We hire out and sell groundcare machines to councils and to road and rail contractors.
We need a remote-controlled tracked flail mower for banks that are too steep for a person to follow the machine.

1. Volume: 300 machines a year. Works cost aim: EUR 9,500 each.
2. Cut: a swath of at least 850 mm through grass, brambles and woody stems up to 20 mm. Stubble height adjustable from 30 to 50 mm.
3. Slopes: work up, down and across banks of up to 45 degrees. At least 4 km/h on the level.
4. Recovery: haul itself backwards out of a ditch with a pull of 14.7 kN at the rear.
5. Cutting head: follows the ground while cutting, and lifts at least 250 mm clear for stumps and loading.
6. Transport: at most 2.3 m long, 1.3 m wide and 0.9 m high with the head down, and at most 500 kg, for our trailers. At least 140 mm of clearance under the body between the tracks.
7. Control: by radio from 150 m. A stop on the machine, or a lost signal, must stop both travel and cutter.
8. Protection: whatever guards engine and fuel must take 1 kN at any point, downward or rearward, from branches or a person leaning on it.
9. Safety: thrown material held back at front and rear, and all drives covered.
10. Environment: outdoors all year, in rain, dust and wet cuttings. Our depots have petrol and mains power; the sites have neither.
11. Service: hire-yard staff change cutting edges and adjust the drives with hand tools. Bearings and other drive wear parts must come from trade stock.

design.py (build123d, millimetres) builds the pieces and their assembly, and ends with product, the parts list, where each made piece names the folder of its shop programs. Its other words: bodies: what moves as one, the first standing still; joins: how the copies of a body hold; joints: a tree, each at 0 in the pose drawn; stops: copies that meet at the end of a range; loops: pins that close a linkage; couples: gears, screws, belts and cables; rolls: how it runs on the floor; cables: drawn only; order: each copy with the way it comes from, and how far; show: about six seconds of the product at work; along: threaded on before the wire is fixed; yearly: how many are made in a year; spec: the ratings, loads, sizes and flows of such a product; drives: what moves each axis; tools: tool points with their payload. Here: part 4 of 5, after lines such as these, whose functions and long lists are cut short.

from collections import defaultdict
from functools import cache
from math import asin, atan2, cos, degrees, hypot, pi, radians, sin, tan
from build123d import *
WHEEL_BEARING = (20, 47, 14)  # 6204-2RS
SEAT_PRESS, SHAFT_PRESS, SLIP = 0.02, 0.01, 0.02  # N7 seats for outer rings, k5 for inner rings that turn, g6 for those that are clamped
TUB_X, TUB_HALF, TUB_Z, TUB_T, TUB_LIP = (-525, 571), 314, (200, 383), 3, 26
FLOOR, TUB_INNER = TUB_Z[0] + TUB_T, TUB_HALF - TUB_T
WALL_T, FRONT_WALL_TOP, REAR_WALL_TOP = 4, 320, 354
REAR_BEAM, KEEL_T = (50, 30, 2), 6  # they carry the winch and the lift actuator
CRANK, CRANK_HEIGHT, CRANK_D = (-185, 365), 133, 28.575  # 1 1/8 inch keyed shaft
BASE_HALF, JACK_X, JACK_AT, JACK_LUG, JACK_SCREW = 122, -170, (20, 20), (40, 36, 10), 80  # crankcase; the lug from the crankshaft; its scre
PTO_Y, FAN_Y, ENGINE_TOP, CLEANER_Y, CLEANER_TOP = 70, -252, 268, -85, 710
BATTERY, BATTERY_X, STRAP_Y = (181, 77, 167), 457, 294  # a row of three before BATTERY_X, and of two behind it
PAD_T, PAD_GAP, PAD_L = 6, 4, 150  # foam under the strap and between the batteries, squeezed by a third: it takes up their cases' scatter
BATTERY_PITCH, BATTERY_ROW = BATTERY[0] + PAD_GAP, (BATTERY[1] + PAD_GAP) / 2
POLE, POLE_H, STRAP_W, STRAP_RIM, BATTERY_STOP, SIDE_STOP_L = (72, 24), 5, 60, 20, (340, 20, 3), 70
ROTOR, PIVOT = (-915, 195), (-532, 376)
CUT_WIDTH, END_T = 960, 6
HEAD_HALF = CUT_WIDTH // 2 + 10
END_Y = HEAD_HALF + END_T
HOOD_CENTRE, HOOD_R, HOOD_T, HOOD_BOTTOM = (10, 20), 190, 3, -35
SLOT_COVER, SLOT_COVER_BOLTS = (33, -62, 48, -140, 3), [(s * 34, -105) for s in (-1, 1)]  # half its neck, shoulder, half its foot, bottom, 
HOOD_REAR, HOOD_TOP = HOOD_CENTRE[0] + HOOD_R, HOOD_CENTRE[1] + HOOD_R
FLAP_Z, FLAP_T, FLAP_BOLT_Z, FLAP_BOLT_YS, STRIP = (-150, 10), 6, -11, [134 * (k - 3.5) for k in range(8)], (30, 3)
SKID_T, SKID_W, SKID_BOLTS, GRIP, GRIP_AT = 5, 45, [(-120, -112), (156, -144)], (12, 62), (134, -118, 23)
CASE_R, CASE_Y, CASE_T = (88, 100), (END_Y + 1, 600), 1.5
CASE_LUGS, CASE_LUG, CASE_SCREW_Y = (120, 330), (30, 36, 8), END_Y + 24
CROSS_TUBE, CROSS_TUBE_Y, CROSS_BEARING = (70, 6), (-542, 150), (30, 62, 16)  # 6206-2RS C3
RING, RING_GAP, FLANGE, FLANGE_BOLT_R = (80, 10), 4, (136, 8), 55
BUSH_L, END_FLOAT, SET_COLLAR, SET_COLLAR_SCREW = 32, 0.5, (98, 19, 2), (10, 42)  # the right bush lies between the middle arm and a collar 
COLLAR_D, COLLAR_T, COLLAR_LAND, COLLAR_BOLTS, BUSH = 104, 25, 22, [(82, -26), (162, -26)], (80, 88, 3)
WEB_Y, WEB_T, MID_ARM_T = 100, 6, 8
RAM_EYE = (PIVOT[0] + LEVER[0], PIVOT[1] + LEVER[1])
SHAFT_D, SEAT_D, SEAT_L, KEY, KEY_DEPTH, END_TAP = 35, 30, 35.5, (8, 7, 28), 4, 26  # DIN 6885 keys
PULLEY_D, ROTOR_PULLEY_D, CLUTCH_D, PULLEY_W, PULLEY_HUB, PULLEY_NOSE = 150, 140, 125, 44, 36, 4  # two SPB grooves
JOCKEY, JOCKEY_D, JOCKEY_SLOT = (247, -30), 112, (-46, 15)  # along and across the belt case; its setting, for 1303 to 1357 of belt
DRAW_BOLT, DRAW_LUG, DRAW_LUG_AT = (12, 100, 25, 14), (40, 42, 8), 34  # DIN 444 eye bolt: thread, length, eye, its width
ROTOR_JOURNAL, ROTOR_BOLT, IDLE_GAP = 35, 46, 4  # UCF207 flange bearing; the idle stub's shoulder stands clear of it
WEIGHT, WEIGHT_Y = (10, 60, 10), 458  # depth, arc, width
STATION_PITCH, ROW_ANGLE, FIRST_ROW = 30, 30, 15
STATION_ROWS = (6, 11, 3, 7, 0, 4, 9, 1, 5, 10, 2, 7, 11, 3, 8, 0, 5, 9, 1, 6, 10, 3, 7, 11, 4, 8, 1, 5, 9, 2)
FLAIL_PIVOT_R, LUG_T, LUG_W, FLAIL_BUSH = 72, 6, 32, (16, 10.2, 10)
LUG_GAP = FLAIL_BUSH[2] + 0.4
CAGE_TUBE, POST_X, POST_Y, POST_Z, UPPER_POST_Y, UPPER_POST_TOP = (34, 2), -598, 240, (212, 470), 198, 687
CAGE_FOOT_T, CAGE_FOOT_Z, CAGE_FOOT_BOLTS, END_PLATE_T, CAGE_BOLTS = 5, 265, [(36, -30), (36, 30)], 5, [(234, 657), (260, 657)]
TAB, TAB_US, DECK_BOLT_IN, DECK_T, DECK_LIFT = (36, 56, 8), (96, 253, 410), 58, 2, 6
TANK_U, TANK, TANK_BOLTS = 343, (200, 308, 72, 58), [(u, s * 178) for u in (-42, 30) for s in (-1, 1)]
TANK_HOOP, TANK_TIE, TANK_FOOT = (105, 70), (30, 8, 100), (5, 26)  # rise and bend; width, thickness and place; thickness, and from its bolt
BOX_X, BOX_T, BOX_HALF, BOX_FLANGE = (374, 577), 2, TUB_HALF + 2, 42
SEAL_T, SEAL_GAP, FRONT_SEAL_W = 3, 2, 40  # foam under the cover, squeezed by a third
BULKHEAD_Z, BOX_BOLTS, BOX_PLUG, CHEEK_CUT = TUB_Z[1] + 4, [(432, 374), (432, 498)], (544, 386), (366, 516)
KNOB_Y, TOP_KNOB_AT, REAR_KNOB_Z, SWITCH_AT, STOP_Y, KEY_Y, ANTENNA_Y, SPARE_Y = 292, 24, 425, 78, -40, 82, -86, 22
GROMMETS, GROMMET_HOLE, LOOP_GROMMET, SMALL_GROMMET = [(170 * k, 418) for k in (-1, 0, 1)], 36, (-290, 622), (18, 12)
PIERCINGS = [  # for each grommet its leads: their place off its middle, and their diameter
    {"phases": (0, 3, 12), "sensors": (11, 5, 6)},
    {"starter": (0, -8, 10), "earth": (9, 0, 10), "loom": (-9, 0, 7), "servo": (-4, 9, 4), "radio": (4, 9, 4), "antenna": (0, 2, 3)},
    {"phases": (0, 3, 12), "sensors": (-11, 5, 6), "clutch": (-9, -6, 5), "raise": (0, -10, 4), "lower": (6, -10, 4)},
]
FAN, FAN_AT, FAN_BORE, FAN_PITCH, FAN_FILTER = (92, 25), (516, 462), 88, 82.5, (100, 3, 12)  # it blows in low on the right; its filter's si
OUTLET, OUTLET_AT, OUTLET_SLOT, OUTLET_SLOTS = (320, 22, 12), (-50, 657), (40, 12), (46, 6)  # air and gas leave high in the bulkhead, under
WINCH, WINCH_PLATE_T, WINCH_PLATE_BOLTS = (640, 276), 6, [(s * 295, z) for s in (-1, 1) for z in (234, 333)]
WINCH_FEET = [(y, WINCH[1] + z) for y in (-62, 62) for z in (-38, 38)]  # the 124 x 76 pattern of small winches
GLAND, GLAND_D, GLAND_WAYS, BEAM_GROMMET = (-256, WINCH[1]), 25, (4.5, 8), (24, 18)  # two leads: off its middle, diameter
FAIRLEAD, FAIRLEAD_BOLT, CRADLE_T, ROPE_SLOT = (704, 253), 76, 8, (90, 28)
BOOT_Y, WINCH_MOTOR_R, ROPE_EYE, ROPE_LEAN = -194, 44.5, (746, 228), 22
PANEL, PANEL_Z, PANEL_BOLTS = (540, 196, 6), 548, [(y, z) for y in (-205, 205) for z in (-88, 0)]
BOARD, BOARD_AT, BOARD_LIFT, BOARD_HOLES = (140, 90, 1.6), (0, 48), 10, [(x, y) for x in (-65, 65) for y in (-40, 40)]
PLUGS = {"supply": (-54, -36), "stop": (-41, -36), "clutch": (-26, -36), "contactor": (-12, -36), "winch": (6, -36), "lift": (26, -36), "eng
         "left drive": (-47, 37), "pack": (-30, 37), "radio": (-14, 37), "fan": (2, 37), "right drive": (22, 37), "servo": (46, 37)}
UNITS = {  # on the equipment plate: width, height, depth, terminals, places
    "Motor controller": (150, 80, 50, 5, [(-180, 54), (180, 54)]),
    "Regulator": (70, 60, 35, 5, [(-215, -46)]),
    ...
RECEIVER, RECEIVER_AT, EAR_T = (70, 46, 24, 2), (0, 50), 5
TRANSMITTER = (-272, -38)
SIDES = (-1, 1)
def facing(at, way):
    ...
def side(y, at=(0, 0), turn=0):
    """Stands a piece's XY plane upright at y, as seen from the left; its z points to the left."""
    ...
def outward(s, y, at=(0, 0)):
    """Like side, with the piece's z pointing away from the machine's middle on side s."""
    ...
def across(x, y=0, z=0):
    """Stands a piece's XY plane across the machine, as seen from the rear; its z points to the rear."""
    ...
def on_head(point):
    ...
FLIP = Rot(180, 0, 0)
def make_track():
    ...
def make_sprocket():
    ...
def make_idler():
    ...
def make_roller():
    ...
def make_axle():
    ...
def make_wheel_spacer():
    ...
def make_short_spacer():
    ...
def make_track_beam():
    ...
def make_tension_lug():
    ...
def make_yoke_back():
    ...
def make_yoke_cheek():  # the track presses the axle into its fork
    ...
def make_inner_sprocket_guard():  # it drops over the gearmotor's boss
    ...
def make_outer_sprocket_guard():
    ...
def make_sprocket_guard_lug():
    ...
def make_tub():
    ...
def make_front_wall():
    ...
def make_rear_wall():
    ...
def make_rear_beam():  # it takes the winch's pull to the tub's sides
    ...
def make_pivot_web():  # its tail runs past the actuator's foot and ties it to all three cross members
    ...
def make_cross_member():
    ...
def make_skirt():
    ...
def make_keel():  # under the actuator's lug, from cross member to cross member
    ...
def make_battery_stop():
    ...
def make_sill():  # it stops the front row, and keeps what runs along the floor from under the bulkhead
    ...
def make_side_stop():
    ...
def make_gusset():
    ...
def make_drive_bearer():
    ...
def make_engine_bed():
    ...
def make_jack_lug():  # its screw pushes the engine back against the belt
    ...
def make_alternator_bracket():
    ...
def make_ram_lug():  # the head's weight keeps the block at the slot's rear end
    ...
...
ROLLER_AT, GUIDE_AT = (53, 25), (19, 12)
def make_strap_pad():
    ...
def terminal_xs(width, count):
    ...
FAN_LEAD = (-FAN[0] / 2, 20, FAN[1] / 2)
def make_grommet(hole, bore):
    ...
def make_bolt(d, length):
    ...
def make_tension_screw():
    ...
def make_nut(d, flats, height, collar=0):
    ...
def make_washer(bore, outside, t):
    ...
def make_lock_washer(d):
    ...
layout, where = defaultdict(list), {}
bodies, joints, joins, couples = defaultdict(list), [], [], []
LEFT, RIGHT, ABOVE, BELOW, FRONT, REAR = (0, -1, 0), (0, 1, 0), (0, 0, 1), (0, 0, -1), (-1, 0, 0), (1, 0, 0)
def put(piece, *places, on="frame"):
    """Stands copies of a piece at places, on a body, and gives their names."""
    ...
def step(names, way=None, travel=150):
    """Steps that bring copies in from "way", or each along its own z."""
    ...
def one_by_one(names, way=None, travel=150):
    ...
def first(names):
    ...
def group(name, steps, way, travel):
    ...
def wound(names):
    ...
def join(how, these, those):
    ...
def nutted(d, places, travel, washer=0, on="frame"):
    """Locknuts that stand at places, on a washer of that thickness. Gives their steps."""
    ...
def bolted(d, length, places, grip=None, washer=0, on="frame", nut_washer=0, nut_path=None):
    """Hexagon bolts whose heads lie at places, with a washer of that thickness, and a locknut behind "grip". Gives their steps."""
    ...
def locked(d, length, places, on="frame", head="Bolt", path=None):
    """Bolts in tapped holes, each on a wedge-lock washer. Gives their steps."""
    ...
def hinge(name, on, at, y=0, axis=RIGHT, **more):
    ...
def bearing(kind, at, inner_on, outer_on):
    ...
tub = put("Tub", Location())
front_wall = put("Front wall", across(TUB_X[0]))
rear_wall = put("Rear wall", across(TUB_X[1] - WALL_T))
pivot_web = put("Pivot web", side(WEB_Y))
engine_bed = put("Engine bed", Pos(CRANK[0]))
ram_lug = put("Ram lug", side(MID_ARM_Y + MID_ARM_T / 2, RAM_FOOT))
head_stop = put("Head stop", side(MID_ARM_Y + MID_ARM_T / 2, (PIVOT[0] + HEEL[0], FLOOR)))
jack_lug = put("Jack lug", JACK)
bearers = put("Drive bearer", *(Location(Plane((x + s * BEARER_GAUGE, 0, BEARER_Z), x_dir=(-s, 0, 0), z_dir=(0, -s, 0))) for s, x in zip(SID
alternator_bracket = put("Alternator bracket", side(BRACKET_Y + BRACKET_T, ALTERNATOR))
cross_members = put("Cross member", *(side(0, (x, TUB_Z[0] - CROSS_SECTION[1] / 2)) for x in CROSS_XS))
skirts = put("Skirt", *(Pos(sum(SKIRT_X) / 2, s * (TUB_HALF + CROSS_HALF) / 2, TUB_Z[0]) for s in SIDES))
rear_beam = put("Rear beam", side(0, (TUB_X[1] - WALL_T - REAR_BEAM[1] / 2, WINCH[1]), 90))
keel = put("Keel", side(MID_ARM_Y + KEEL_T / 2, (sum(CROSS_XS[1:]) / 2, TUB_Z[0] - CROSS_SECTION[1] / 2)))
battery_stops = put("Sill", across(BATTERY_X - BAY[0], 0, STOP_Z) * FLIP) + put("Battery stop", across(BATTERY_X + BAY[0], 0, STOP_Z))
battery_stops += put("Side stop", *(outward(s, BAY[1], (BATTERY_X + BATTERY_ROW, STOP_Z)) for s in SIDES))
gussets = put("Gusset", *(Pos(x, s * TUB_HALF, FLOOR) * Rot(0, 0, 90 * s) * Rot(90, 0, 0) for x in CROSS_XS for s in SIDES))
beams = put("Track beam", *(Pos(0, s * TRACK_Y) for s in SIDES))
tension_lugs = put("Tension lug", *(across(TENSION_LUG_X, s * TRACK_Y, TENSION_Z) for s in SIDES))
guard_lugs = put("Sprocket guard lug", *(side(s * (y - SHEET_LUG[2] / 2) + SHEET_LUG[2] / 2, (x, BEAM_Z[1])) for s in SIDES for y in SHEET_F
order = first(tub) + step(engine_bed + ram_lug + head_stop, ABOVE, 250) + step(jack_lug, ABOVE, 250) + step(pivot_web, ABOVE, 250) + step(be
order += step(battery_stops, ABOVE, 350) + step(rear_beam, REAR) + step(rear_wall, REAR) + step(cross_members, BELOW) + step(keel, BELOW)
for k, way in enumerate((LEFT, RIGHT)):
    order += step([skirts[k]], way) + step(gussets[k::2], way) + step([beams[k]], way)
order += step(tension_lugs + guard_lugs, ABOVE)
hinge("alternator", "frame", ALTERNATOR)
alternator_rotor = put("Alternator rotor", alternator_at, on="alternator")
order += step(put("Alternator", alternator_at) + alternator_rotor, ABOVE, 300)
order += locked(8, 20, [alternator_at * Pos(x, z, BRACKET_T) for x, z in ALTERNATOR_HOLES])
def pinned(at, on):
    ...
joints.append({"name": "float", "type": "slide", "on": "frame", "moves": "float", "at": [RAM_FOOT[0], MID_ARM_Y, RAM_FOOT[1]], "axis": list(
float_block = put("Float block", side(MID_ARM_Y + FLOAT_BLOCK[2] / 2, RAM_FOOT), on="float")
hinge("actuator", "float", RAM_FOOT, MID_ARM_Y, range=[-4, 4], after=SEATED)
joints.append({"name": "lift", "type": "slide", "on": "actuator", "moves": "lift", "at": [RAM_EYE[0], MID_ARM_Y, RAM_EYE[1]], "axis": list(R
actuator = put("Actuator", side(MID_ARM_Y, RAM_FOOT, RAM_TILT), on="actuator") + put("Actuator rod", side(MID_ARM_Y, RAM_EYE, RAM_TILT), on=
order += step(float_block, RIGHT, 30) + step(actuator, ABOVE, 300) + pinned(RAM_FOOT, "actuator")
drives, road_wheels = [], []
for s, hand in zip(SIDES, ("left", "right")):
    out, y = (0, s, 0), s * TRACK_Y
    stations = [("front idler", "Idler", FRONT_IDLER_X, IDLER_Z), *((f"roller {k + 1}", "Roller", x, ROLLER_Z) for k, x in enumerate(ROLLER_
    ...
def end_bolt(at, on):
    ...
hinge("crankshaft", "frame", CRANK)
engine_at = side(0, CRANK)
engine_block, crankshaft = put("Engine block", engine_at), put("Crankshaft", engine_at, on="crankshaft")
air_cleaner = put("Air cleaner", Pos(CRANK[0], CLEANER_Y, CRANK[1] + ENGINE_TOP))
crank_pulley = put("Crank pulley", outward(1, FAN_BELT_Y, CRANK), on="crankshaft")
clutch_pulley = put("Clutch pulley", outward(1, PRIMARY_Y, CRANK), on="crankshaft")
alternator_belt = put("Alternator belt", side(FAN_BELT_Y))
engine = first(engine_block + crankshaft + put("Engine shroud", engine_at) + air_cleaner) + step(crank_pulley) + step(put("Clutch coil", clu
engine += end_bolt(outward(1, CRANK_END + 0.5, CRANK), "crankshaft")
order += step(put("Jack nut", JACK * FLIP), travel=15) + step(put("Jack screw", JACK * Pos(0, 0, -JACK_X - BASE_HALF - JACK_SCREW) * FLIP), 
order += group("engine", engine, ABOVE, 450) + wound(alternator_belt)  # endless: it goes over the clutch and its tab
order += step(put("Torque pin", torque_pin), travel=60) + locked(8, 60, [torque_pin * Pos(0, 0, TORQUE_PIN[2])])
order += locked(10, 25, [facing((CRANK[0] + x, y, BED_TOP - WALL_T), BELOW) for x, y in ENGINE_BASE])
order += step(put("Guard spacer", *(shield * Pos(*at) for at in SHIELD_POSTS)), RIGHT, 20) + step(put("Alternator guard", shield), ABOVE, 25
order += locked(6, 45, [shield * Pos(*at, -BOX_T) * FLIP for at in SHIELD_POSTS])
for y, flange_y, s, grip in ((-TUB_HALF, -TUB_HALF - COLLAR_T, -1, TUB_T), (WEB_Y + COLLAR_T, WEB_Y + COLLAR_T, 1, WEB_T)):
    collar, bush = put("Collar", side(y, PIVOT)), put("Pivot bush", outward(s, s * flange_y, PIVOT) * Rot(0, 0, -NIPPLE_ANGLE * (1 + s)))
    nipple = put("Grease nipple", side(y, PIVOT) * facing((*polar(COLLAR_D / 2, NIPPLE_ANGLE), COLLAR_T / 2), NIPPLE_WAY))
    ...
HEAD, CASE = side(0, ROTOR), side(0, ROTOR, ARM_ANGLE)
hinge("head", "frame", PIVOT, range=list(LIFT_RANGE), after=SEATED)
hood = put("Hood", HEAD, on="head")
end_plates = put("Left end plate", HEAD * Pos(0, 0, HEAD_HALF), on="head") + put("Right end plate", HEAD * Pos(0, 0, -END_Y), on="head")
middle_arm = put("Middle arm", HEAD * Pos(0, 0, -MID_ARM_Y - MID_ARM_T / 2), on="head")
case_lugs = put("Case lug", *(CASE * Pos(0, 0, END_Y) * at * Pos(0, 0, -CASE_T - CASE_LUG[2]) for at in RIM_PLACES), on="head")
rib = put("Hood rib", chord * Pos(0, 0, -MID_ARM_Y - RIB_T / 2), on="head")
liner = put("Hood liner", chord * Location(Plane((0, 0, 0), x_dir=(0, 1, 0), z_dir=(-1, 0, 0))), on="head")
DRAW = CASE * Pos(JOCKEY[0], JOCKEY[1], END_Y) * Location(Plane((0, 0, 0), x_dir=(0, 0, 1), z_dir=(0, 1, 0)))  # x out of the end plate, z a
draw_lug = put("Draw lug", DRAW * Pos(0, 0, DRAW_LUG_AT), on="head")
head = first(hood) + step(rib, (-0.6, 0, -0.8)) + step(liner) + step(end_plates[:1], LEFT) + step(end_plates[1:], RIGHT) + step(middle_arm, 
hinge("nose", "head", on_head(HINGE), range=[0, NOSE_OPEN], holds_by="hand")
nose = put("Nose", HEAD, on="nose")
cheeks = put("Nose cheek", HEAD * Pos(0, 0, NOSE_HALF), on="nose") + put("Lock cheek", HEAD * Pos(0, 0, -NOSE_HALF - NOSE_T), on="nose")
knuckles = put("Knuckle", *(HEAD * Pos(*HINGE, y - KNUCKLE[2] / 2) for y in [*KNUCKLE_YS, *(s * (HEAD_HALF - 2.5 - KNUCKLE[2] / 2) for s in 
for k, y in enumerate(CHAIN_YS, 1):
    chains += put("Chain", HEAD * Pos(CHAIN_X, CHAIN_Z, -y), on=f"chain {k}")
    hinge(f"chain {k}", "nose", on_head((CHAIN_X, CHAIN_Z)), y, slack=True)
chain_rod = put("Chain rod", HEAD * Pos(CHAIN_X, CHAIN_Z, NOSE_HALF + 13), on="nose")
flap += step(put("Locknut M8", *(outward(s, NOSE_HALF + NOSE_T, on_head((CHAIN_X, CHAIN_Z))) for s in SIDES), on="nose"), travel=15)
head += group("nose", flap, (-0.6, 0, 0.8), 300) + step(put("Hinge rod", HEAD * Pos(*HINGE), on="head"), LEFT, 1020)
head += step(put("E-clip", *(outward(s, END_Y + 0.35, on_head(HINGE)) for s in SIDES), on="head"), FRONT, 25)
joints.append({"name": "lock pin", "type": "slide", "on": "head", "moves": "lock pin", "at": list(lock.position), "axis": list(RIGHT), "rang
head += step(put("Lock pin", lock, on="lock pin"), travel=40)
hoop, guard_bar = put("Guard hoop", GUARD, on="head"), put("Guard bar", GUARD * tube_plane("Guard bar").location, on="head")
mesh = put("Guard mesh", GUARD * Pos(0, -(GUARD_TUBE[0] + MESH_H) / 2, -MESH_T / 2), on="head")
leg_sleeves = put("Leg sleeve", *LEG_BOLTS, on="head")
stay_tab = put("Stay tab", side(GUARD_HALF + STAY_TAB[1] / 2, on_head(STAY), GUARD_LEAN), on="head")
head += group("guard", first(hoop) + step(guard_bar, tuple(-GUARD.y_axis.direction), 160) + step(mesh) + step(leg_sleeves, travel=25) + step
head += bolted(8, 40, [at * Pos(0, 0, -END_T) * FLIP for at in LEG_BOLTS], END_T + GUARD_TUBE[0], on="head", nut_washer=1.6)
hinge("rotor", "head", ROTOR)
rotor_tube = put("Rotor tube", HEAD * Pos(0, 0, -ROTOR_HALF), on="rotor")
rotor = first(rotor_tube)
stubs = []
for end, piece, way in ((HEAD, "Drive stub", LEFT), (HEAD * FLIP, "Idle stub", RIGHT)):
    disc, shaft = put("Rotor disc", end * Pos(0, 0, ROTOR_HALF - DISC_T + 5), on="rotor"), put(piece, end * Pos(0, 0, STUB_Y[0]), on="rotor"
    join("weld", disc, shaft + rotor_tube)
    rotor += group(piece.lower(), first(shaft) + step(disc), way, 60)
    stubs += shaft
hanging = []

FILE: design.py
for k, row in enumerate(STATION_ROWS):
    pivot = HEAD * Rot(0, 0, FIRST_ROW + ROW_ANGLE * row) * Pos(FLAIL_PIVOT_R, 0, STATION_PITCH * (k - (len(STATION_ROWS) - 1) / 2))
    radial, gap = tuple(pivot.x_axis.direction), LUG_GAP / 2
    lugs = put("Flail lug", pivot * Pos(0, 0, gap), pivot * Pos(0, 0, -gap - LUG_T), on="rotor")
    join("weld", rotor_tube, lugs)
    rotor += step(lugs, radial, 60)
    pair = first(put("Flail bush", pivot * Pos(0, 0, -FLAIL_BUSH[2] / 2), on="rotor"))
    for number, (turn, way) in enumerate(((Location(), LEFT), (FLIP, RIGHT)), 2 * k + 1):
        pair += step(put("Flail", pivot * turn * Pos(0, 0, 0.3) * BLADE_EYE.location.inverse(), on=f"flail {number}"), way, 20)
        hinge(f"flail {number}", "rotor", (pivot.position.X, pivot.position.Z), pivot.position.Y, slack=True)
    hanging += group(f"flail pair {k + 1}", pair, radial, 90) + bolted(10, 35, [pivot * Pos(0, 0, gap + LUG_T)], 2 * (gap + LUG_T), on="rotor")
for s, row in zip(SIDES, (STATION_ROWS[0], STATION_ROWS[-1])):
    at = HEAD * Rot(0, 0, FIRST_ROW + ROW_ANGLE * row + 180)
    weight = put("Balance weight", at * Pos(0, 0, s * WEIGHT_Y - WEIGHT[2] / 2), on="rotor")
    join("weld", rotor_tube, weight)
    rotor += step(weight, tuple(at.x_axis.direction), 60)
for end in (HEAD, HEAD * FLIP):
    head += bolted(12, 40, [end * Pos(x, z, HEAD_HALF) * FLIP for x, z in ROTOR_BOLTS], on="head")
head += group("rotor", rotor + hanging, BELOW, 320)
for end, way in ((HEAD, LEFT), (HEAD * FLIP, RIGHT)):
    seat = end * Pos(0, 0, END_Y)
    head += step(put("Flange bearing", seat, on="head") + put("Bearing insert", seat, on="rotor"), way, 100)
    head += nutted(12, [seat * Pos(x, z, 16) for x, z in ROTOR_BOLTS], 20, washer=2.5, on="head")
    head += step(put("Set screw", *(seat * Pos(0, 0, SET_SCREW_Z) * facing(Vector(way) * ((ROTOR_JOURNAL - SLIP) / 2 + SET_SCREW[1]), way) for way in SET_SCREW_WAYS), on="rotor"), travel=10)
for s in SIDES:
    head += step(put("Slot cover", side(s * (HEAD_HALF - SLOT_COVER[4] / 2) + SLOT_COVER[4] / 2, ROTOR), on="head"), BELOW)
    head += bolted(6, 20, [outward(s, HEAD_HALF - SLOT_COVER[4], on_head(at)) * FLIP for at in SLOT_COVER_BOLTS], SLOT_COVER[4] + END_T, on="head")

# Rear flap and skids.
flap_at = across(ROTOR[0] + HOOD_REAR, 0, ROTOR[1] + FLAP_BOLT_Z)
head += one_by_one(put("Rear flap", flap_at, on="head") + put("Flap strip", flap_at * Pos(0, 0, FLAP_T), on="head"), travel=20)
head += bolted(8, 25, [flap_at * Pos(y, 0, FLAP_T + STRIP[1]) for y in FLAP_BOLT_YS], FLAP_T + STRIP[1] + HOOD_T, on="head")
for s, hand in zip(SIDES, ("left", "right")):
    web = put("Skid web", side(s * (END_Y + SKID_T / 2) + SKID_T / 2, ROTOR), on="head")
    runner = put("Skid runner", side(s * (END_Y + SKID_W / 2), ROTOR), on="head")
    grip = put("Skid grip", Pos(ROTOR[0] + GRIP_AT[0], s * (END_Y + SKID_T + GRIP[0] / 2), ROTOR[1] + GRIP_AT[1]) * Rot(0, -GRIP_AT[2], 0), on="head")
    join("weld", web, runner + grip)
    head += group(hand + " skid", first(runner) + step(web, ABOVE) + step(grip, (0, s, 0)), (0, s, 0), 80)
    for at, length, washer in zip(SKID_BOLTS, (25, 30), (0, 2)):
        head += bolted(10, length, [outward(s, END_Y + SKID_T, on_head(at))], SKID_T + END_T, washer, "head")
order += group("head", head, FRONT, 500)

# The cross tube, with its shaft, goes through arms and collars as the pivot pin.
hinge("cross shaft", "head", PIVOT)
middle = side(sum(CROSS_TUBE_Y) / 2, PIVOT)
cross_tube, cross_shaft = put("Cross tube", middle, on="head"), put("Cross shaft", middle, on="cross shaft")
flange = put("Tube flange", side(-END_Y, PIVOT), on="head")
rings = put("Tube ring", side(-END_Y, PIVOT) * FLIP, side(-TUB_HALF - COLLAR_T - BUSH[2] - RING_GAP, PIVOT), on="head")
join("weld", cross_tube, flange + rings)
pivot_pin = first(cross_tube) + step(rings[1:], LEFT, 220) + step(rings[:1], LEFT, 80) + step(flange, LEFT, 80) + step(cross_shaft, LEFT, 800)
for end in (middle, middle * FLIP):
    pair = bearing("Shaft bearing", end * Pos(0, 0, CROSS_SHOULDER), "cross shaft", "head")
    join("press", pair[:1], cross_shaft)
    pivot_pin += step(pair, travel=60)
join("press", pair[1:], cross_tube)  # the right one
collar_at = side(WEB_Y + COLLAR_T - BUSH_L - END_FLOAT, PIVOT)
set_collar = put("Set collar", collar_at, on="head")
join("clamp", set_collar, cross_tube)
order += step(set_collar, ABOVE) + group("cross tube", pivot_pin, LEFT, 800)
order += step(put("Screw M8x30", collar_at * facing((*SET_COLLAR_SCREW, SET_COLLAR[1] / 2), (1, 0, 0)), on="head"), travel=32)
for at in FLANGE_BOLTS:
    order += bolted(10, 30, [side(-END_Y - FLANGE[1], PIVOT) * Pos(*at)], FLANGE[1] + END_T, on="head")
order += pinned(RAM_EYE, "lift")

# Pulleys, belts and their guards.
pulleys = []
for piece, at, on, shaft in (("Pulley", outward(1, PRIMARY_Y, PIVOT), "cross shaft", cross_shaft), ("Rotor pulley", side(SECONDARY_Y, PIVOT), "cross shaft", cross_shaft),
                             ("Rotor pulley", side(SECONDARY_Y, ROTOR), "rotor", stubs[:1])):
    hub = at * Pos(0, 0, -PULLEY_W / 2 - PULLEY_NOSE)
    key = put("Key", hub * Location(Plane((SEAT_D / 2 - KEY_DEPTH, 0, SEAT_L - KEY_FROM_END), x_dir=(0, 0, 1), z_dir=(1, 0, 0))), on=on)
    join("press", key, shaft)
    pulleys += put(piece, at, on=on)
    order += step(key, travel=10) + step(pulleys[-1:], travel=PULLEY_HUB + 1) + end_bolt(hub * Pos(0, 0, PULLEY_HUB), on)
hinge("jockey", "head", on_head(in_case(JOCKEY)), SECONDARY_Y)
jockey_at = side(SECONDARY_Y, on_head(in_case(JOCKEY)))
jockey = put("Jockey wheel", jockey_at, on="jockey")
spacers = put("Jockey spacer", *(side(-y, on_head(in_case(JOCKEY))) for y in (END_Y, DRAW_Y + DRAW_BOLT[3] / 2)), on="head")
draw_bolt = DRAW * Pos(DRAW_Y - END_Y)
order += step(put("Draw bolt", draw_bolt, on="head"), tuple(-DRAW.z_axis.direction), 80) + nutted(12, [draw_bolt * Pos(0, 0, DRAW_LUG_AT + DRAW_LUG[2])], 60, on="head")
order += step(spacers, tuple(-DRAW.z_axis.direction), 80) + step(put("Jockey sleeve", jockey_at, on="head") + jockey)
order += bolted(12, 120, [jockey_at * Pos(0, 0, 17)], 17 - SECONDARY_Y - HEAD_HALF, on="head", nut_washer=2.5)
primary_belt, rotor_belt = put("Primary belt", side(PRIMARY_Y)), put("Rotor belt", CASE * Pos(0, 0, -SECONDARY_Y), on="head")
order += wound(primary_belt + rotor_belt)  # endless: they go on with 60 and 37 of slack, and the jack screw and the draw bolt tension them
couples += [{"follows": "alternator", "drive": "crankshaft", "between": alternator_rotor + crank_pulley, "belt": alternator_belt[0]},
            {"follows": "cross shaft", "drive": "crankshaft", "between": pulleys[:1] + clutch_pulley, "belt": primary_belt[0]},
            {"follows": "rotor", "drive": "cross shaft", "between": [pulleys[2], pulleys[1]], "belt": rotor_belt[0]},
            {"follows": "jockey", "drive": "cross shaft", "between": jockey + pulleys[1:2], "belt": rotor_belt[0], "crossed": True}]
case_rim, case_face = put("Case rim", CASE * Pos(0, 0, CASE_Y[0]), on="head"), put("Case face", CASE * Pos(0, 0, CASE_Y[1] - CASE_T), on="head")
join("weld", case_rim, case_face)
order += group("belt case", first(case_rim) + step(case_face), LEFT, 130)
order += locked(6, 12, [CASE * Pos(0, 0, CASE_SCREW_Y) * at for at in RIM_PLACES], "head", "Screw")
cowl = put("Cowl band", side(COWL_Y[1], PIVOT))
cowl_cheeks = put("Cowl cheek", side(COWL_Y[0], PIVOT), side(COWL_Y[1] + GUARD_T, PIVOT))
belt_guard, guard_feet = put("Belt guard", Location()), put("Guard foot", *(Pos(x, GUARD_FOOT_Y, TUB_Z[1]) for x in GUARD_FOOT_XS))
join("weld", cowl, cowl_cheeks)
join("weld", belt_guard, guard_feet)
order += [{"group": "cowl", "steps": first(cowl) + step(cowl_cheeks[:1], LEFT) + step(cowl_cheeks[1:], RIGHT)}, {"put": ["@cowl"], "path": [[-95, 0, 0], [0, 0, 400]]}]
order += bolted(6, 16, [facing((TUB_X[0] - GUARD_T, *at), FRONT) for at in COWL_BOLTS], GUARD_T + WALL_T, nut_path=[[40, 0, 0], [0, 70, 0], [0, 0, 400]])
order += group("belt guard", first(belt_guard) + step(guard_feet, RIGHT), ABOVE, 450) + bolted(6, 16, [Pos(x, GUARD_FOOT_Y, TUB_Z[1] + GUARD_FOOT[1]) for x in GUARD_FOOT_XS], GUARD_FOOT[1] + TUB_T)
order += step(put("Silencer", engine_at), RIGHT, 250)
order += locked(8, 20, [outward(1, EXHAUST_Y + 6, (CRANK[0] + x + s * EXHAUST_BOLT, CRANK[1] + z)) for x, z in EXHAUST_PORTS for s in SIDES])

# The winch is bolted through its plate and the rear wall, above and below the rear beam.
PAST_BEAM = [[-65, 0, 0], [0, 0, 400]]
hinge("winch", "frame", WINCH)
winch_plate, cradle = put("Winch plate", across(TUB_X[1])), put("Fairlead cradle", Location())
winch = put("Winch", side(0, WINCH)) + put("Winch drum", side(0, WINCH), on="winch")
boots = put("Red boot", side(BOOT_Y, WINCH, 20) * Pos(0, WINCH_MOTOR_R) * Rot(-90, 0, 85)) + put("Black boot", side(BOOT_Y, WINCH, -10) * Pos(0, -WINCH_MOTOR_R) * Rot(90, 0, -80))
join("weld", winch_plate, cradle)
order += step(put("Beam grommet", across(TUB_X[1] - WALL_T - REAR_BEAM[1] + REAR_BEAM[2], *GLAND) * FLIP), travel=20)
join("snap", rear_beam, ["Beam grommet-1"])
order += group("winch plate", first(winch_plate) + step(cradle, REAR) + step(put("Gland", across(BOX_X[1], *GLAND)), travel=15), REAR, 100)
order += bolted(12, 30, [across(BOX_X[1], *at) for at in WINCH_PLATE_BOLTS], WINCH_PLATE_T + WALL_T, washer=2.5, nut_path=PAST_BEAM)
order += step(winch + boots, ABOVE) + locked(8, 25, [facing((TUB_X[1] - WALL_T, y, z), FRONT) for y, z in WINCH_FEET], path=PAST_BEAM)
mouth = across(FAIRLEAD[0], 0, FAIRLEAD[1])
fairlead = put("Fairlead", mouth) + put("Fairlead roller", *(mouth * Pos(s * ROLLER_AT[0], 0, ROLLER_AT[1]) * Rot(90, 0, 0) for s in SIDES))
fairlead += put("Fairlead guide", *(mouth * Pos(0, s * GUIDE_AT[0], GUIDE_AT[1]) * Rot(0, 90, 0) for s in SIDES))  # its rollers turn in the unit
order += step(fairlead, REAR) + locked(8, 16, [across(FAIRLEAD[0] + 3, s * FAIRLEAD_BOLT, FAIRLEAD[1]) for s in SIDES])
ROPE_END = Pos(ROPE_EYE[0], 0, ROPE_EYE[1]) * Rot(0, 180 - ROPE_LEAN, 0)
joints.append({"name": "rope eye", "type": "ball", "on": "frame", "moves": "rope eye", "at": list(ROPE_END.position), "axis": list(ROPE_END.z_axis.direction), "slack": True})
order += step(put("Rope eye", ROPE_END, on="rope eye"))

# Batteries: with the cover and the strap off, the rear row lifts out, and then the front row.
batteries = put("Battery", *(Pos(BATTERY_X + s * BATTERY_ROW, k * BATTERY_PITCH, FLOOR) * Rot(0, 0, -90 * s) for s, k in ((-1, -1), (-1, 0), (1, 0.5), (1, -0.5), (-1, 1))))
strap, pad = put("Battery strap", Pos(BATTERY_X, 0, FLOOR)), put("Strap pad", Pos(BATTERY_X, 0, FLOOR + BATTERY[2] + PAD_GAP))
join("glue", strap, pad)
ENDS, FLANKS = [(s * BATTERY[0] / 2, 0, (s, 0, 0)) for s in SIDES], [(s * BATTERY[0] / 4, -BATTERY[1] / 2, (0, -1, 0)) for s in SIDES]
for k, faces in ((0, []), (4, []), (1, ENDS), (2, ENDS[1:] + FLANKS), (3, FLANKS)):
    pads = put("Battery pad", *(where[batteries[k]] * Location(Plane((x, y, BATTERY[2] / 2), x_dir=Vector(way).cross(Vector(ABOVE)), z_dir=way)) for x, y, way in faces))
    join("glue", [batteries[k]], pads)
    order += group(f"battery {k + 1}", first([batteries[k]]) + step(pads, travel=10), ABOVE, 350) if pads else step([batteries[k]], ABOVE, 350)
order += group("strap", first(strap) + step(pad, BELOW, 200), ABOVE, 350)
order += bolted(8, 20, [Pos(BATTERY_X, s * STRAP_Y, FLOOR + BOX_T) for s in SIDES], BOX_T + TUB_T)

# Rear box, wired on the bench. Its small screws are set with threadlocker.
PLATE = across(BOX_X[0] + BOX_T + PANEL[2], 0, PANEL_Z)
box, clinch_nuts = put("Box", Location()), put("Clinch nut", *(knob * Pos(0, 0, -2 * BOX_T - SEAL_GAP) * FLIP for knob in KNOBS))
grommets = [name for piece, at in zip(("Left grommet", "Grommet", "Right grommet", "Small grommet"), (*GROMMETS, LOOP_GROMMET)) for name in put(piece, across(BOX_X[0], *at))]
plugs = put("Blanking plug", *(outward(s, TUB_HALF, BOX_PLUG) for s in SIDES))
join("press", box, clinch_nuts)
join("snap", box, grommets + plugs)
wiring = first(put("Equipment plate", PLATE * Pos(0, 0, -PANEL[2])))
wiring += step([name for piece, (*_, places) in UNITS.items() for name in put(piece, *(PLATE * Pos(*at) for at in places))])
wiring += step(put("Screw M4x10", *(PLATE * Pos(*at, EAR_T) for at in UNIT_SCREWS)), travel=12)
wiring += step(put("Board spacer", *(PLATE * Pos(*at) for at in BOARD_SCREWS))) + step(put("Control board", PLATE * Pos(*BOARD_AT, BOARD_LIFT)))
wiring += step(put("Screw M3x16", *(PLATE * Pos(*at, BOARD_LIFT + BOARD[2]) for at in BOARD_SCREWS)), travel=18)
receiver_at = across(BOX_X[0], RECEIVER_AT[0], PANEL_Z + RECEIVER_AT[1]) * FLIP
boxed = first(box) + step(clinch_nuts, travel=10) + step(grommets + plugs, travel=20) + group("equipment plate", wiring, REAR, 260)
boxed += bolted(6, 8, [facing((BOX_X[0], y, PANEL_Z + z), FRONT) for y, z in PANEL_BOLTS]) + step(put("Receiver", receiver_at))
boxed += step(put("Screw M4x12", *(receiver_at * Pos(*at, EAR_T) for at in ears((0, 0), RECEIVER[0]))), travel=14)
fan_at, outlet_at = outward(1, BOX_HALF, FAN_AT), across(BOX_X[0], *OUTLET_AT) * Rot(0, 180, 0)
boxed += step(put("Fan", fan_at * Pos(0, 0, -BOX_T) * FLIP) + put("Fan filter", fan_at) + put("Outlet filter", outlet_at), travel=30)
boxed += step(put("Screw M4x12", *(fan_at * Pos(*at, FAN_FILTER[1]) for at in FAN_SCREWS)) + put("Screw M4x10", *(outlet_at * Pos(*at, -BOX_T) * FLIP for at in OUTLET_SCREWS)), travel=14)
order += group("box", boxed, ABOVE, 450) + bolted(8, 20, [outward(s, BOX_HALF, at) for s in SIDES for at in BOX_BOLTS], BOX_T + TUB_T, washer=1.6)

# Cage: MIG-welded on a fixture, then powder-coated.
tubes = {name: put(name.split(" ", 1)[1].capitalize() if "post" in name else name, tube_plane(name).location) for name in TUBES if name != "Guard bar"}
brow = put("Brow plate", Pos(POST_X))
cage = first(tubes["Cross bar"])

for s, hand in zip(SIDES, ("Left", "Right")):
    post, strut, rail = (tubes[f"{hand} {name}"] for name in ("lower post", "strut", "side rail"))
    foot = put("Cage foot", Pos(TUB_X[0], s * POST_Y, CAGE_FOOT_Z) * Rot(90 - 90 * s, 0, 0))
    plate = put("Rail plate", across(RAIL_END_X) if s > 0 else across(BOX_X[0]) * Rot(0, 180, 0))
    tabs = put("Deck tab", *(DECK * Pos(*at, DECK_LIFT - TAB[2]) * Rot(0, 0, s * RAIL_ANGLE + 90 - 90 * s) for at in DECK_BOLTS if at[1] * s > 0))
    join("weld", strut, post + rail + tubes["Cross bar"])
    join("weld", rail, plate + tabs + tubes["Cross bar"])
    join("weld", post, foot + brow)
    cage += step(rail, (0, s, 0)) + step(strut, tuple((Vector(0, s, 0) - where[strut[0]].z_axis.direction).normalized())) + step(post, BELOW) + step(foot, REAR) + step(plate, REAR) + step(tabs, (0, -s, 0), 60)
cage += step(brow, REAR, 40)
uprights = []
for s, hand in zip(SIDES, ("Left", "Right")):
    post, rail = tubes[hand + " upper post"], tubes[hand + " front rail"]
    join("weld", post, brow + rail + tubes["Middle bar"])
    join("weld", rail, tubes["Cross bar"] + tubes["Top bar"])
    uprights += step(post, (0, s, 0)) + step(rail, (0, s, 0))
cage += group("cage front", first(tubes["Middle bar"] + tubes["Top bar"]) + uprights, FRONT, 120)
for s, hand in zip(SIDES, ("Left", "Right")):
    cap = put("Tube plug", facing((POST_X, s * POST_Y, POST_Z[0]), BELOW))
    join("press", cap, tubes[hand + " lower post"])
    cage += step(cap, travel=15)
order += [{"group": "cage", "steps": cage}, {"put": ["@cage"], "path": [[-50, 0, 0], [0, 0, 550]]}]
for s in SIDES:
    places = [facing((TUB_X[0] - CAGE_FOOT_T, s * (POST_Y + y), CAGE_FOOT_Z + z), FRONT) for y, z in CAGE_FOOT_BOLTS]
    order += bolted(10, 25, places, CAGE_FOOT_T + WALL_T, nut_path=[[50, 0, 0], [0, 0, 195], [0, s * 130, 0], [0, 0, 400]])
order += bolted(8, 20, [facing((BOX_X[0] + BOX_T, s * y, z), REAR) for s in SIDES for y, z in CAGE_BOLTS], END_PLATE_T + BOX_T)

# Deck, tank, cover and transmitter.
DECK_TOP = DECK * Pos(0, 0, DECK_LIFT + DECK_T)
TANK_AT = DECK_TOP * Pos(TANK_U)
decking = first(put("Deck", DECK * Pos(0, 0, DECK_LIFT))) + step(put("Fuel tank", TANK_AT)) + bolted(6, 16, [TANK_AT * Pos(*at, 3) for at in TANK_BOLTS], 3 + DECK_T, washer=1.6)
order += group("deck", decking + step(put("Fuel cap", TANK_AT * Pos(0, 0, TANK[2] + 6))), tuple(DECK.z_axis.direction), 150)
order += locked(8, 16, [DECK_TOP * Pos(*at) for at in DECK_BOLTS[::3]])

# The frame over the tank is MIG-welded and powder-coated. It stands on the deck's four other bolts.
hoops = [put(piece, DECK_TOP * across(x, 0, TANK_FOOT[0])) for piece, (x, _) in zip(("Front tank hoop", "Rear tank hoop"), HOOP_LEGS)]
tank_feet = put("Tank foot", *(DECK_TOP * Pos(*at) * Rot(0, 0, s * RAIL_ANGLE + 90 - 90 * s) for s, places in zip(SIDES, (DECK_BOLTS[1:3], DECK_BOLTS[4:])) for at in places))
tank_ties = put("Tank tie", *(DECK_TOP * Pos((HOOP_LEGS[0][0] + HOOP_LEGS[1][0]) / 2, s * TANK_TIE[2], TANK_FOOT[0] + TANK_HOOP[0] - TANK_TIE[1] / 2) for s in SIDES))
join("weld", hoops[0], tank_ties + tank_feet[::2])
join("weld", hoops[1], tank_ties + tank_feet[1::2])
tank_frame = first(hoops[0]) + step(tank_ties, tuple(DECK.x_axis.direction)) + step(hoops[1], tuple(DECK.x_axis.direction)) + step(tank_feet, tuple(-DECK.z_axis.direction))
order += group("tank frame", tank_frame, tuple(DECK.z_axis.direction), 150)
order += locked(8, 20, [DECK_TOP * Pos(*at, TANK_FOOT[0]) for at in DECK_BOLTS[1:3] + DECK_BOLTS[4:]])
cover, spare = put("Cover", Location()), put("Blanking plug", SPARE_PLACE * Pos(0, 0, -BOX_T))
seals = put("Side seal", *(Pos(0, s * KNOB_Y) for s in SIDES)) + put("Front seal", cover_place(0, FRONT_SEAL_W / 2, 0) * Pos(0, 0, -BOX_T))
join("snap", cover, spare)
join("glue", cover, seals)
lid = first(cover) + one_by_one(seals, (-0.6, 0, -0.8)) + step(spare, travel=20)
lid += step(put("Stop button", STOP_PLACE) + put("Stop mushroom", STOP_PLACE), travel=60) + step(put("Key switch", KEY_PLACE) + put("Antenna", ANTENNA_PLACE), travel=60)
lid += step(put("Panel nut", *(at * Pos(0, 0, -BOX_T) * FLIP for at in (STOP_PLACE, KEY_PLACE, ANTENNA_PLACE))), travel=60)
order += group("cover", lid, (0.6, 0, 0.8), 150) + step(put("Star knob", *KNOBS), travel=15)
transmitter = [name for half in ("back", "front") for name in put("Transmitter " + half, Pos(*TRANSMITTER, CLEANER_TOP))]
join("rests", transmitter[:1], air_cleaner)  # it is only put down there; the operator carries it
order += step(transmitter, ABOVE)

drives += [{"joint": "crankshaft", "by": engine_block + crankshaft, "rated": 48, "peak": 54, "speed": 21600},
           {"joint": "lift", "by": actuator, "rated": 6000, "peak": 6000, "speed": 12, "brake": True},
           {"joint": "winch", "by": winch, "rated": 260, "peak": 260, "speed": 110, "brake": True}]

# ---------------------------------------------------------------- cables and hoses
def socket(copy, at, way=ABOVE):
    """Where a lead leaves a copy, with z pointing along the lead."""
    return where[copy] * facing(at, way)


def terminal(copy, k):
    width, _, depth, count = RECEIVER if copy == "Receiver-1" else UNITS[copy[:-2]][:4]
    return socket(copy, (terminal_xs(width, count)[k], 0, depth + 6))


def pole(k, sign):
    return socket(batteries[k], (sign * POLE[0], POLE[1], BATTERY[2] + POLE_H))


def plug(name):
    return socket("Control board-1", (*PLUGS[name], BOARD[2]))


def grommet(k, lead):
    """A lead's way forward through one of the bulkhead's grommets."""
    y, z, _ = PIERCINGS[k][lead]
    return facing((BOX_X[0], GROMMETS[k][0] + y, GROMMETS[k][1] + z), FRONT)


def cable(d, finish, start, *ways, on="frame"):
    """A lead from one socket to another, which lies on body "on", by way of points, or of places whose z it follows."""
    points = [way.position if isinstance(way, Location) else Vector(*way) for way in (start, *ways)]
    runs = [way.z_axis.direction if isinstance(way, Location) else (points[k + 1] - points[k - 1]).normalized() for k, way in enumerate((start, *ways))]
    through = [["frame", [round(v, 2) for v in point], [round(v, 4) for v in run]] for point, run in zip(points, [*runs[:-1], -runs[-1]])]
    through[-1][0] = on
    return {"d": d, "finish": finish, "through": through}


def arch(d, finish, a, b, rise):
    """A lead that rises from one socket and comes down on the other."""
    return cable(d, finish, a, tuple((a.position + b.position + (a.z_axis.direction + b.z_axis.direction) * rise) / 2), b)


BLACK, YELLOW, ZINC, STEEL, PLASTIC, RUBBER = "#1c1d20 paint", "#ecc814 paint", "zinc steel", "steel", "#2a2c30 plastic", "black rubber"
RED, BLUE, ORANGE, GREY = "#c8202a rubber", "#2850a8 rubber", "#e0481c rubber", "#77797c rubber"
DRIVERS, FUSES = ([f"{piece}-{k}" for k in (1, 2)] for piece in ("Motor controller", "Fuse holder"))
RELAYS, BLADES = ("Lift relay-1", "Winch relay-1"), "Fuse block-1"
BEAM_FACE, GLAND_MOUTH = TUB_X[1] - WALL_T - REAR_BEAM[1] - 2, BOX_X[1] + 16
PLUS, MINUS, PHASES, SENSORS, SIGNAL = range(5)  # a controller's terminals; a relay has plus, minus, two outputs and its coils

# 48 V rail: batteries 1 to 4 in series (20 Ah), then fuse 1 (100 A, 16 mm2). Behind the fuse the alternator feeds it through the regulator (56 V, 45 A, 16 mm2),
#   which holds the batteries' share to 6 A by the shunt in their minus, and lowers its voltage by a probe on their pole. A 1 A blade fuse feeds the board's
#   voltmeter. The main contactor feeds two controllers (100 A peak each, 16 mm2); a resistor across it fills their capacitors first, and the board reads its
#   mirror contact. Each controller drives a track motor (35 A rated, 3 x 6 mm2), reads its Hall sensors and thermistor, and lifts its brake.
# 12 V rail: battery 5 (20 Ah), charged at 16 A by the engine's coil. It feeds the starter (25 mm2), and through fuse 2 (100 A) the winch's relay (120 A for
#   two minutes, 16 mm2) and the blade fuses (16 mm2): 30 A for the lift's relay (20 A, 4 mm2), and 10 A for the key switch and the control board (8 A).
#   Both rails share their minus, which is earthed at the engine.
# The board makes 5 V for itself and the receiver (1 A), and apart from that 5 V for the throttle servo (3 A). It feeds the fan (0.25 A), commands the
#   controllers, measures the pack, and switches the plus of the coils of the contactor (0.7 A), the clutch (4 A), the relays (0.2 and 2 A), and the engine's
#   start and run relays (0.5 A): a lead that chafes through blows the fuse and starts nothing. All these coils are fed through the stop button and a master
#   switch that the radio opens. Either drops the contactor, lets the track brakes and the clutch's brake fall in, and stops the engine.
# A grey lead has several cores and is drawn to one terminal
cables = [
    *(arch(3, RUBBER, pole(k, 1), pole(k + 1, -1), 18) for k in (0, 2)),  # flat braids
    arch(8, RUBBER, pole(1, 1), pole(2, -1), 55),
    cable(8, RED, pole(3, 1), (515, -150, 425), (485, -80, 492), terminal(FUSES[0], 0)),
    cable(8, RED, terminal(FUSES[0], 1), (480, -25, 545), (500, -85, 525), terminal("Contactor-1", 2)),
    cable(8, RED, terminal("Contactor-1", 0), (500, -190, 550), terminal(DRIVERS[0], PLUS)),
    cable(8, RED, terminal("Contactor-1", 0), (520, -90, 540), (520, 60, 575), terminal(DRIVERS[1], PLUS)),
    cable(8, RUBBER, pole(0, -1), (420, -248, 422), (462, -195, 447), (432, -145, 460), terminal("Shunt-1", 0)),
    cable(8, RUBBER, terminal("Shunt-1", 2), (450, -112, 461), (515, -165, 490), (530, -212, 555), (485, -213, 600), terminal(DRIVERS[0], MINUS)),
    cable(8, RUBBER, terminal(DRIVERS[0], MINUS), (520, -160, 585), (535, 0, 575), (510, 120, 590), terminal(DRIVERS[1], MINUS)),
    cable(12, ORANGE, socket("Alternator-1", ALTERNATOR_PLUG, (0, -1, 0)), (125, -85, 585), (149, -191, 642), (193, -256, 664), (238, -281, 642), (297, -285, 601),
          facing((BOX_X[0], *LOOP_GROMMET), REAR), (456, -289, 600), (484, -263, 537), terminal("Regulator-1", 0)),
    arch(8, RED, terminal("Regulator-1", 2), terminal("Contactor-1", 2), 56),
    arch(8, RUBBER, terminal("Regulator-1", 1), terminal(DRIVERS[0], MINUS), 52),
    arch(3, GREY, terminal("Regulator-1", 4), terminal("Shunt-1", 1), 36),
    cable(3, GREY, terminal("Regulator-1", 3), (452, -212, 482), (420, -240, 436), pole(0, -1)),
    *(arch(4, RED, terminal("Precharge resistor-1", k), terminal("Contactor-1", 2 * k), 28) for k in (0, 1)),
    arch(8, RED, terminal(FUSES[0], 1), terminal(BLADES, 0), 40),
    cable(3, RED, terminal(BLADES, 1), (470, 50, 510), (465, -18, 610), plug("pack")),
    cable(8, RED, pole(4, 1), (425, 240, 425), (510, 130, 448), (500, 10, 455), (458, -40, 475), terminal(FUSES[1], 0)),
    cable(8, RUBBER, pole(4, -1), (418, 84, 412), (471, -60, 404), (420, -225, 413), pole(0, -1)),
    cable(8, RED, terminal(FUSES[1], 1), (490, 30, 470), (500, 120, 485), terminal(RELAYS[1], PLUS)),
    *(arch(8, RED, terminal(FUSES[1], 1), terminal(BLADES, k), 30 + 6 * k) for k in (2, 4)),
    arch(4, RED, terminal(BLADES, 5), terminal(RELAYS[0], PLUS), 40),
    cable(8, RUBBER, pole(4, -1), (424, 125, 418), (482, 162, 456), terminal(RELAYS[1], MINUS)),
    arch(4, RUBBER, terminal(RELAYS[1], MINUS), terminal(RELAYS[0], MINUS), 48),
    cable(10, RED, pole(4, 1), (422, 229, 421), (491, 121, 415), (450, 15, 412), grommet(1, "starter"), (290, -25, 398), (200, -100, 385), (100, -108, 392), socket("Engine block-1", ENGINE_PLUGS["starter"], REAR)),
    cable(10, RUBBER, pole(4, -1), (423, 104, 423), (459, 57, 431), (435, 11, 421), grommet(1, "earth"), (290, -8, 406), (205, -78, 397), (100, -84, 395), socket("Engine block-1", ENGINE_PLUGS["earth"], REAR)),
    cable(7, GREY, plug("engine"), (450, 35, 545), (470, 10, 470), grommet(1, "loom"), (295, -45, 406), (200, -122, 392), (100, -132, 395), socket("Engine block-1", ENGINE_PLUGS["loom"], REAR)),
    cable(4, GREY, plug("servo"), (450, 42, 610), (480, 0, 490), grommet(1, "servo"), (300, -50, 418), (205, -135, 405), (100, -152, 397), socket("Engine block-1", ENGINE_PLUGS["servo"], REAR)),
    cable(4, GREY, plug("radio"), (445, -10, 610), (465, 15, 490), grommet(1, "radio"), (332, 12, 470), (318, 27, 570), terminal("Receiver-1", 1)),
    cable(4, GREY, plug("fan"), (445, 15, 625), (470, 190, 560), (432, 275, 500), socket("Fan-1", FAN_LEAD, FRONT)),
    cable(5, GREY, plug("clutch"), (450, 0, 545), (480, 110, 460), grommet(2, "clutch"), (300, 135, 400), (60, 122, 375), socket("Clutch coil-1", COIL_PLUG, REAR)),
    *(cable(4, finish, terminal(RELAYS[0], k), (480, 115 + 8 * k, 490), (450, 165 + 4 * k, 420 + 2 * k), grommet(2, lead), (295, 178 + 4 * k, 375), (200, 176 + 4 * k, 290), (0, 176 + 4 * k, 252),
            socket(actuator[0], Vector(RAM_PLUG) + (0, 0, 20 - 8 * k), REAR), on="actuator") for k, finish, lead in ((2, RED, "raise"), (3, BLUE, "lower"))),
    *(cable(GLAND_WAYS[1], finish, terminal(RELAYS[1], k), (505 + 5 * k, 160, 480), (530 + 5 * k, -100, 440), (500, -235, 385), (490 - s * 5, -256, 310), facing((BEAM_FACE, GLAND[0], GLAND[1] + s * GLAND_WAYS[0]), REAR),
            facing((GLAND_MOUTH, GLAND[0], GLAND[1] + s * GLAND_WAYS[0]), REAR), (615, -258, GLAND[1] + s * 16), (623, -249, GLAND[1] + s * 40), socket(boot, BOOT_TAIL, FRONT)) for k, s, finish, boot in zip((2, 3), (1, -1), (RED, RUBBER), boots)),
    # The leads to the cover's switches and antenna hang in loops, so that it can be lifted and unplugged.
    cable(4, RED, terminal(BLADES, 3), (480, 95, 462), (535, 95, 500), (505, 88, 570), socket("Key switch-1", (0, 4, -40), BELOW)),
    cable(4, RED, socket("Key switch-1", (0, -4, -40), BELOW), (510, 70, 540), (535, 20, 480), (490, -40, 545), plug("supply")),
    cable(4, RUBBER, terminal(RELAYS[0], MINUS), (475, 40, 530), (445, -45, 552), plug("supply") * Pos(5)),
    cable(6, GREY, plug("stop"), (464, -45, 544), (501, -60, 478), (550, -50, 511), (498, -40, 575), socket("Stop button-1", (0, 0, -52), BELOW)),
    cable(3, RUBBER, socket("Antenna-1", (0, 0, -14), BELOW), (490, -84, 600), (545, -70, 500), (480, -20, 440), grommet(1, "antenna"), (322, -12, 470), (314, -27, 570), terminal("Receiver-1", 0)),
    arch(4, GREY, plug("contactor"), terminal("Contactor-1", 1), 62),
    arch(4, GREY, plug("lift"), terminal(RELAYS[0], 4), 58),
    cable(4, GREY, plug("winch"), (460, 35, 550), (490, 180, 525), terminal(RELAYS[1], 4)),
    # Fuel hose, on the engine's cool side; a spring clip holds each end on its barb
    cable(8, RUBBER, socket("Fuel tank-1", TANK_TAP, BELOW), (125, -12, 592), (40, -65, 612), (-40, -85, 617), socket("Engine block-1", FUEL_INLET, REAR)),
    cable(5, STEEL, facing((WINCH[0], 0, WINCH[1] - 40), REAR), facing((FAIRLEAD[0], 0, FAIRLEAD[1]), REAR), (730, 0, 247), ROPE_END * FLIP, on="rope eye"),
]
for k, (s, hand) in enumerate(zip(SIDES, ("left", "right"))):
    y = GROMMETS[2 * k][0]
    cables += [cable(12, ORANGE, terminal(DRIVERS[k], PHASES), (505, y, 555), (500, y, 465), grommet(2 * k, "phases"), (313, y, 401), (277, y, 411), socket(f"Motor stator-{k + 1}", PHASE_GLAND, REAR)),
               cable(6, GREY, terminal(DRIVERS[k], SENSORS), (490, y + 25, 560), (480, y - s * 10, 470), grommet(2 * k, "sensors"), (320, s * 125, 420), (275, s * 55, 420), socket(f"Motor brake-{k + 1}", BRAKE_GLAND, REAR)),
               arch(4, GREY, plug(hand + " drive"), terminal(DRIVERS[k], SIGNAL), 46)]


def copies(shape, piece):
    return [at * shape for at in layout[piece]]


if __name__ == "__main__":
    assembly = Compound(children=[
        *copies(make_tub(), "Tub"),  # Tub
        *copies(make_front_wall(), "Front wall"),  # Front wall
        *copies(make_rear_wall(), "Rear wall"),  # Rear wall
        *copies(make_rear_beam(), "Rear beam"),  # Rear beam
        *copies(make_keel(), "Keel"),  # Keel
        *copies(make_pivot_web(), "Pivot web"),  # Pivot web
        *copies(make_engine_bed(), "Engine bed"),  # Engine bed
        *copies(make_jack_lug(), "Jack lug"),  # Jack lug
        *copies(make_ram_lug(), "Ram lug"),  # Ram lug
        *copies(make_head_stop(), "Head stop"),  # Head stop
        *copies(make_float_block(), "Float block"),  # Float block
        *copies(make_drive_bearer(), "Drive bearer"),  # Drive bearer
        *copies(make_alternator_bracket(), "Alternator bracket"),  # Alternator bracket

        *copies(make_cross_member(), "Cross member"),  # Cross member
        *copies(make_skirt(), "Skirt"),  # Skirt
        *copies(make_battery_stop(), "Battery stop"),  # Battery stop
        *copies(make_side_stop(), "Side stop"),  # Side stop
        *copies(make_sill(), "Sill"),  # Sill
        *copies(make_gusset(), "Gusset"),  # Gusset
        *copies(make_track_beam(), "Track beam"),  # Track beam
        *copies(make_tension_lug(), "Tension lug"),  # Tension lug
        *copies(make_idler(), "Idler"),  # Idler
        *copies(make_roller(), "Roller"),  # Roller
        *copies(make_axle(), "Axle"),  # Axle
        *copies(make_wheel_spacer(), "Wheel spacer"),  # Wheel spacer
        *copies(make_short_spacer(), "Short spacer"),  # Short spacer
        *copies(make_yoke_back(), "Yoke back"),  # Yoke back
        *copies(make_yoke_cheek(), "Yoke cheek"),  # Yoke cheek
        *copies(make_inner_sprocket_guard(), "Inner sprocket guard"),  # Inner sprocket guard
        *copies(make_outer_sprocket_guard(), "Outer sprocket guard"),  # Outer sprocket guard
        *copies(make_sprocket_guard_lug(), "Sprocket guard lug"),  # Sprocket guard lug
        *copies(make_sprocket(), "Sprocket"),  # Sprocket
        *copies(make_collar(), "Collar"),  # Collar
        *copies(make_pivot_bush(), "Pivot bush"),  # Pivot bush
        *copies(make_hood(), "Hood"),  # Hood
        *copies(make_left_end_plate(), "Left end plate"),  # Left end plate
        *copies(make_right_end_plate(), "Right end plate"),  # Right end plate
        *copies(make_middle_arm(), "Middle arm"),  # Middle arm
        *copies(make_hood_rib(), "Hood rib"),  # Hood rib
        *copies(make_hood_liner(), "Hood liner"),  # Hood liner
        *copies(make_slot_cover(), "Slot cover"),  # Slot cover
        *copies(make_case_lug(), "Case lug"),  # Case lug
        *copies(make_draw_lug(), "Draw lug"),  # Draw lug
        *copies(make_rotor_tube(), "Rotor tube"),  # Rotor tube
        *copies(make_rotor_disc(), "Rotor disc"),  # Rotor disc
        *copies(make_balance_weight(), "Balance weight"),  # Balance weight
        *copies(make_drive_stub(), "Drive stub"),  # Drive stub
        *copies(make_idle_stub(), "Idle stub"),  # Idle stub
        *copies(make_flail_lug(), "Flail lug"),  # Flail lug
        *copies(make_flail_bush(), "Flail bush"),  # Flail bush
        *copies(make_flail(), "Flail"),  # Flail
        *copies(make_rear_flap(), "Rear flap"),  # Rear flap
        *copies(make_flap_strip(), "Flap strip"),  # Flap strip
        *copies(make_skid_web(), "Skid web"),  # Skid web
        *copies(make_skid_runner(), "Skid runner"),  # Skid runner
        *copies(make_skid_grip(), "Skid grip"),  # Skid grip
        *copies(make_nose(), "Nose"),  # Nose
        *copies(make_nose_cheek(), "Nose cheek"),  # Nose cheek
        *copies(make_lock_cheek(), "Lock cheek"),  # Lock cheek
        *copies(make_knuckle(), "Knuckle"),  # Knuckle
        *copies(make_hinge_rod(), "Hinge rod"),  # Hinge rod
        *copies(make_guard_hoop(), "Guard hoop"),  # Guard hoop
        *copies(make_leg_sleeve(), "Leg sleeve"),  # Leg sleeve
        *copies(make_stay_tab(), "Stay tab"),  # Stay tab
        *copies(make_guard_bar(), "Guard bar"),  # Guard bar
        *copies(make_guard_mesh(), "Guard mesh"),  # Guard mesh
        *copies(make_cross_tube(), "Cross tube"),  # Cross tube
        *copies(make_tube_flange(), "Tube flange"),  # Tube flange
        *copies(make_tube_ring(), "Tube ring"),  # Tube ring
        *copies(make_cross_shaft(), "Cross shaft"),  # Cross shaft
        *copies(make_ram_pin(), "Ram pin"),  # Ram pin
        *copies(make_end_washer(), "End washer"),  # End washer
        *copies(make_jockey_spacer(), "Jockey spacer"),  # Jockey spacer
        *copies(make_case_rim(), "Case rim"),  # Case rim
        *copies(make_case_face(), "Case face"),  # Case face
        *copies(make_belt_guard(), "Belt guard"),  # Belt guard
        *copies(make_guard_foot(), "Guard foot"),  # Guard foot
        *copies(make_guard_back(), "Guard back"),  # Guard back
        *copies(make_cowl_band(), "Cowl band"),  # Cowl band
        *copies(make_cowl_cheek(), "Cowl cheek"),  # Cowl cheek
        *copies(make_alternator_guard(), "Alternator guard"),  # Alternator guard
        *copies(make_guard_spacer(), "Guard spacer"),  # Guard spacer
        *copies(make_torque_pin(), "Torque pin"),  # Torque pin
        *copies(make_battery_strap(), "Battery strap"),  # Battery strap
        *copies(make_winch_plate(), "Winch plate"),  # Winch plate
        *copies(make_fairlead_cradle(), "Fairlead cradle"),  # Fairlead cradle
        *copies(make_box(), "Box"),  # Box
        *copies(make_equipment_plate(), "Equipment plate"),  # Equipment plate
        *copies(make_control_board(), "Control board"),  # Control board
        *copies(make_lower_post(), "Lower post"),  # Lower post
        *copies(make_upper_post(), "Upper post"),  # Upper post
        *copies(make_left_strut(), "Left strut"),  # Left strut
        *copies(make_right_strut(), "Right strut"),  # Right strut
        *copies(make_left_side_rail(), "Left side rail"),  # Left side rail
        *copies(make_right_side_rail(), "Right side rail"),  # Right side rail
        *copies(make_left_front_rail(), "Left front rail"),  # Left front rail
        *copies(make_right_front_rail(), "Right front rail"),  # Right front rail
        *copies(make_cross_bar(), "Cross bar"),  # Cross bar
        *copies(make_top_bar(), "Top bar"),  # Top bar
        *copies(make_middle_bar(), "Middle bar"),  # Middle bar
        *copies(make_brow_plate(), "Brow plate"),  # Brow plate
        *copies(make_cage_foot(), "Cage foot"),  # Cage foot
        *copies(make_rail_plate(), "Rail plate"),  # Rail plate
        *copies(make_deck_tab(), "Deck tab"),  # Deck tab
        *copies(make_front_tank_hoop(), "Front tank hoop"),  # Front tank hoop
        *copies(make_rear_tank_hoop(), "Rear tank hoop"),  # Rear tank hoop
        *copies(make_tank_tie(), "Tank tie"),  # Tank tie
        *copies(make_tank_foot(), "Tank foot"),  # Tank foot
        *copies(make_deck(), "Deck"),  # Deck
        *copies(make_cover(), "Cover"),  # Cover
        *copies(make_track(), "Track"),  # Track
        *copies(make_left_reducer(), "Left reducer"),  # Left reducer
        *copies(make_right_reducer(), "Right reducer"),  # Right reducer
        *copies(make_output_shaft(), "Output shaft"),  # Output shaft
        *copies(make_countershaft(), "Countershaft"),  # Countershaft
        *copies(make_motor_stator(), "Motor stator"),  # Motor stator
        *copies(make_motor_rotor(), "Motor rotor"),  # Motor rotor
        *copies(make_motor_brake(), "Motor brake"),  # Motor brake
        *copies(make_castle_nut(), "Castle nut"),  # Castle nut
        *copies(make_spring_pin(), "Spring pin"),  # Spring pin
        *copies(make_washer(*SPROCKET_WASHER), "Sprocket washer"),  # Sprocket washer
        *copies(make_washer(13, 29, 3), "Axle washer"),  # Axle washer
        *copies(make_lock_washer(6), "Lock washer M6"),  # Lock washer M6
        *copies(make_lock_washer(8), "Lock washer M8"),  # Lock washer M8
        *copies(make_lock_washer(10), "Lock washer M10"),  # Lock washer M10
        *copies(make_grease_nipple(), "Grease nipple"),  # Grease nipple
        *copies(make_strap_pad(), "Strap pad"),  # Strap pad
        *copies(make_grommet(*BEAM_GROMMET), "Beam grommet"),  # Beam grommet
        *copies(make_tension_screw(), "Tension screw"),  # Tension screw
        *copies(make_nut(16, 24, 14.8), "Tension nut"),  # Tension nut
        *copies(make_bolt(10, JACK_SCREW), "Jack screw"),  # Jack screw
        *copies(make_nut(10, 16, 8.4), "Jack nut"),  # Jack nut
        *copies(make_inner_ring(*WHEEL_BEARING), "Wheel bearing inner ring"),  # Wheel bearing inner ring
        *copies(make_inner_ring(*CROSS_BEARING), "Shaft bearing inner ring"),  # Shaft bearing inner ring
        *copies(make_outer_ring(*WHEEL_BEARING), "Wheel bearing outer ring"),  # Wheel bearing outer ring
        *copies(make_outer_ring(*CROSS_BEARING), "Shaft bearing outer ring"),  # Shaft bearing outer ring
        *copies(make_engine_block(), "Engine block"),  # Engine block
        *copies(make_crankshaft(), "Crankshaft"),  # Crankshaft
        *copies(make_engine_shroud(), "Engine shroud"),  # Engine shroud
        *copies(make_air_cleaner(), "Air cleaner"),  # Air cleaner
        *copies(make_silencer(), "Silencer"),  # Silencer
        *copies(make_alternator(), "Alternator"),  # Alternator
        *copies(make_alternator_rotor(), "Alternator rotor"),  # Alternator rotor
        *copies(make_crank_pulley(), "Crank pulley"),  # Crank pulley
        *copies(make_pulley(PULLEY_D), "Pulley"),  # Pulley
        *copies(make_pulley(ROTOR_PULLEY_D), "Rotor pulley"),  # Rotor pulley
        *copies(make_clutch_coil(), "Clutch coil"),  # Clutch coil
        *copies(make_clutch_pulley(), "Clutch pulley"),  # Clutch pulley
        *copies(make_alternator_belt(), "Alternator belt"),  # Alternator belt
        *copies(make_primary_belt(), "Primary belt"),  # Primary belt
        *copies(make_rotor_belt(), "Rotor belt"),  # Rotor belt
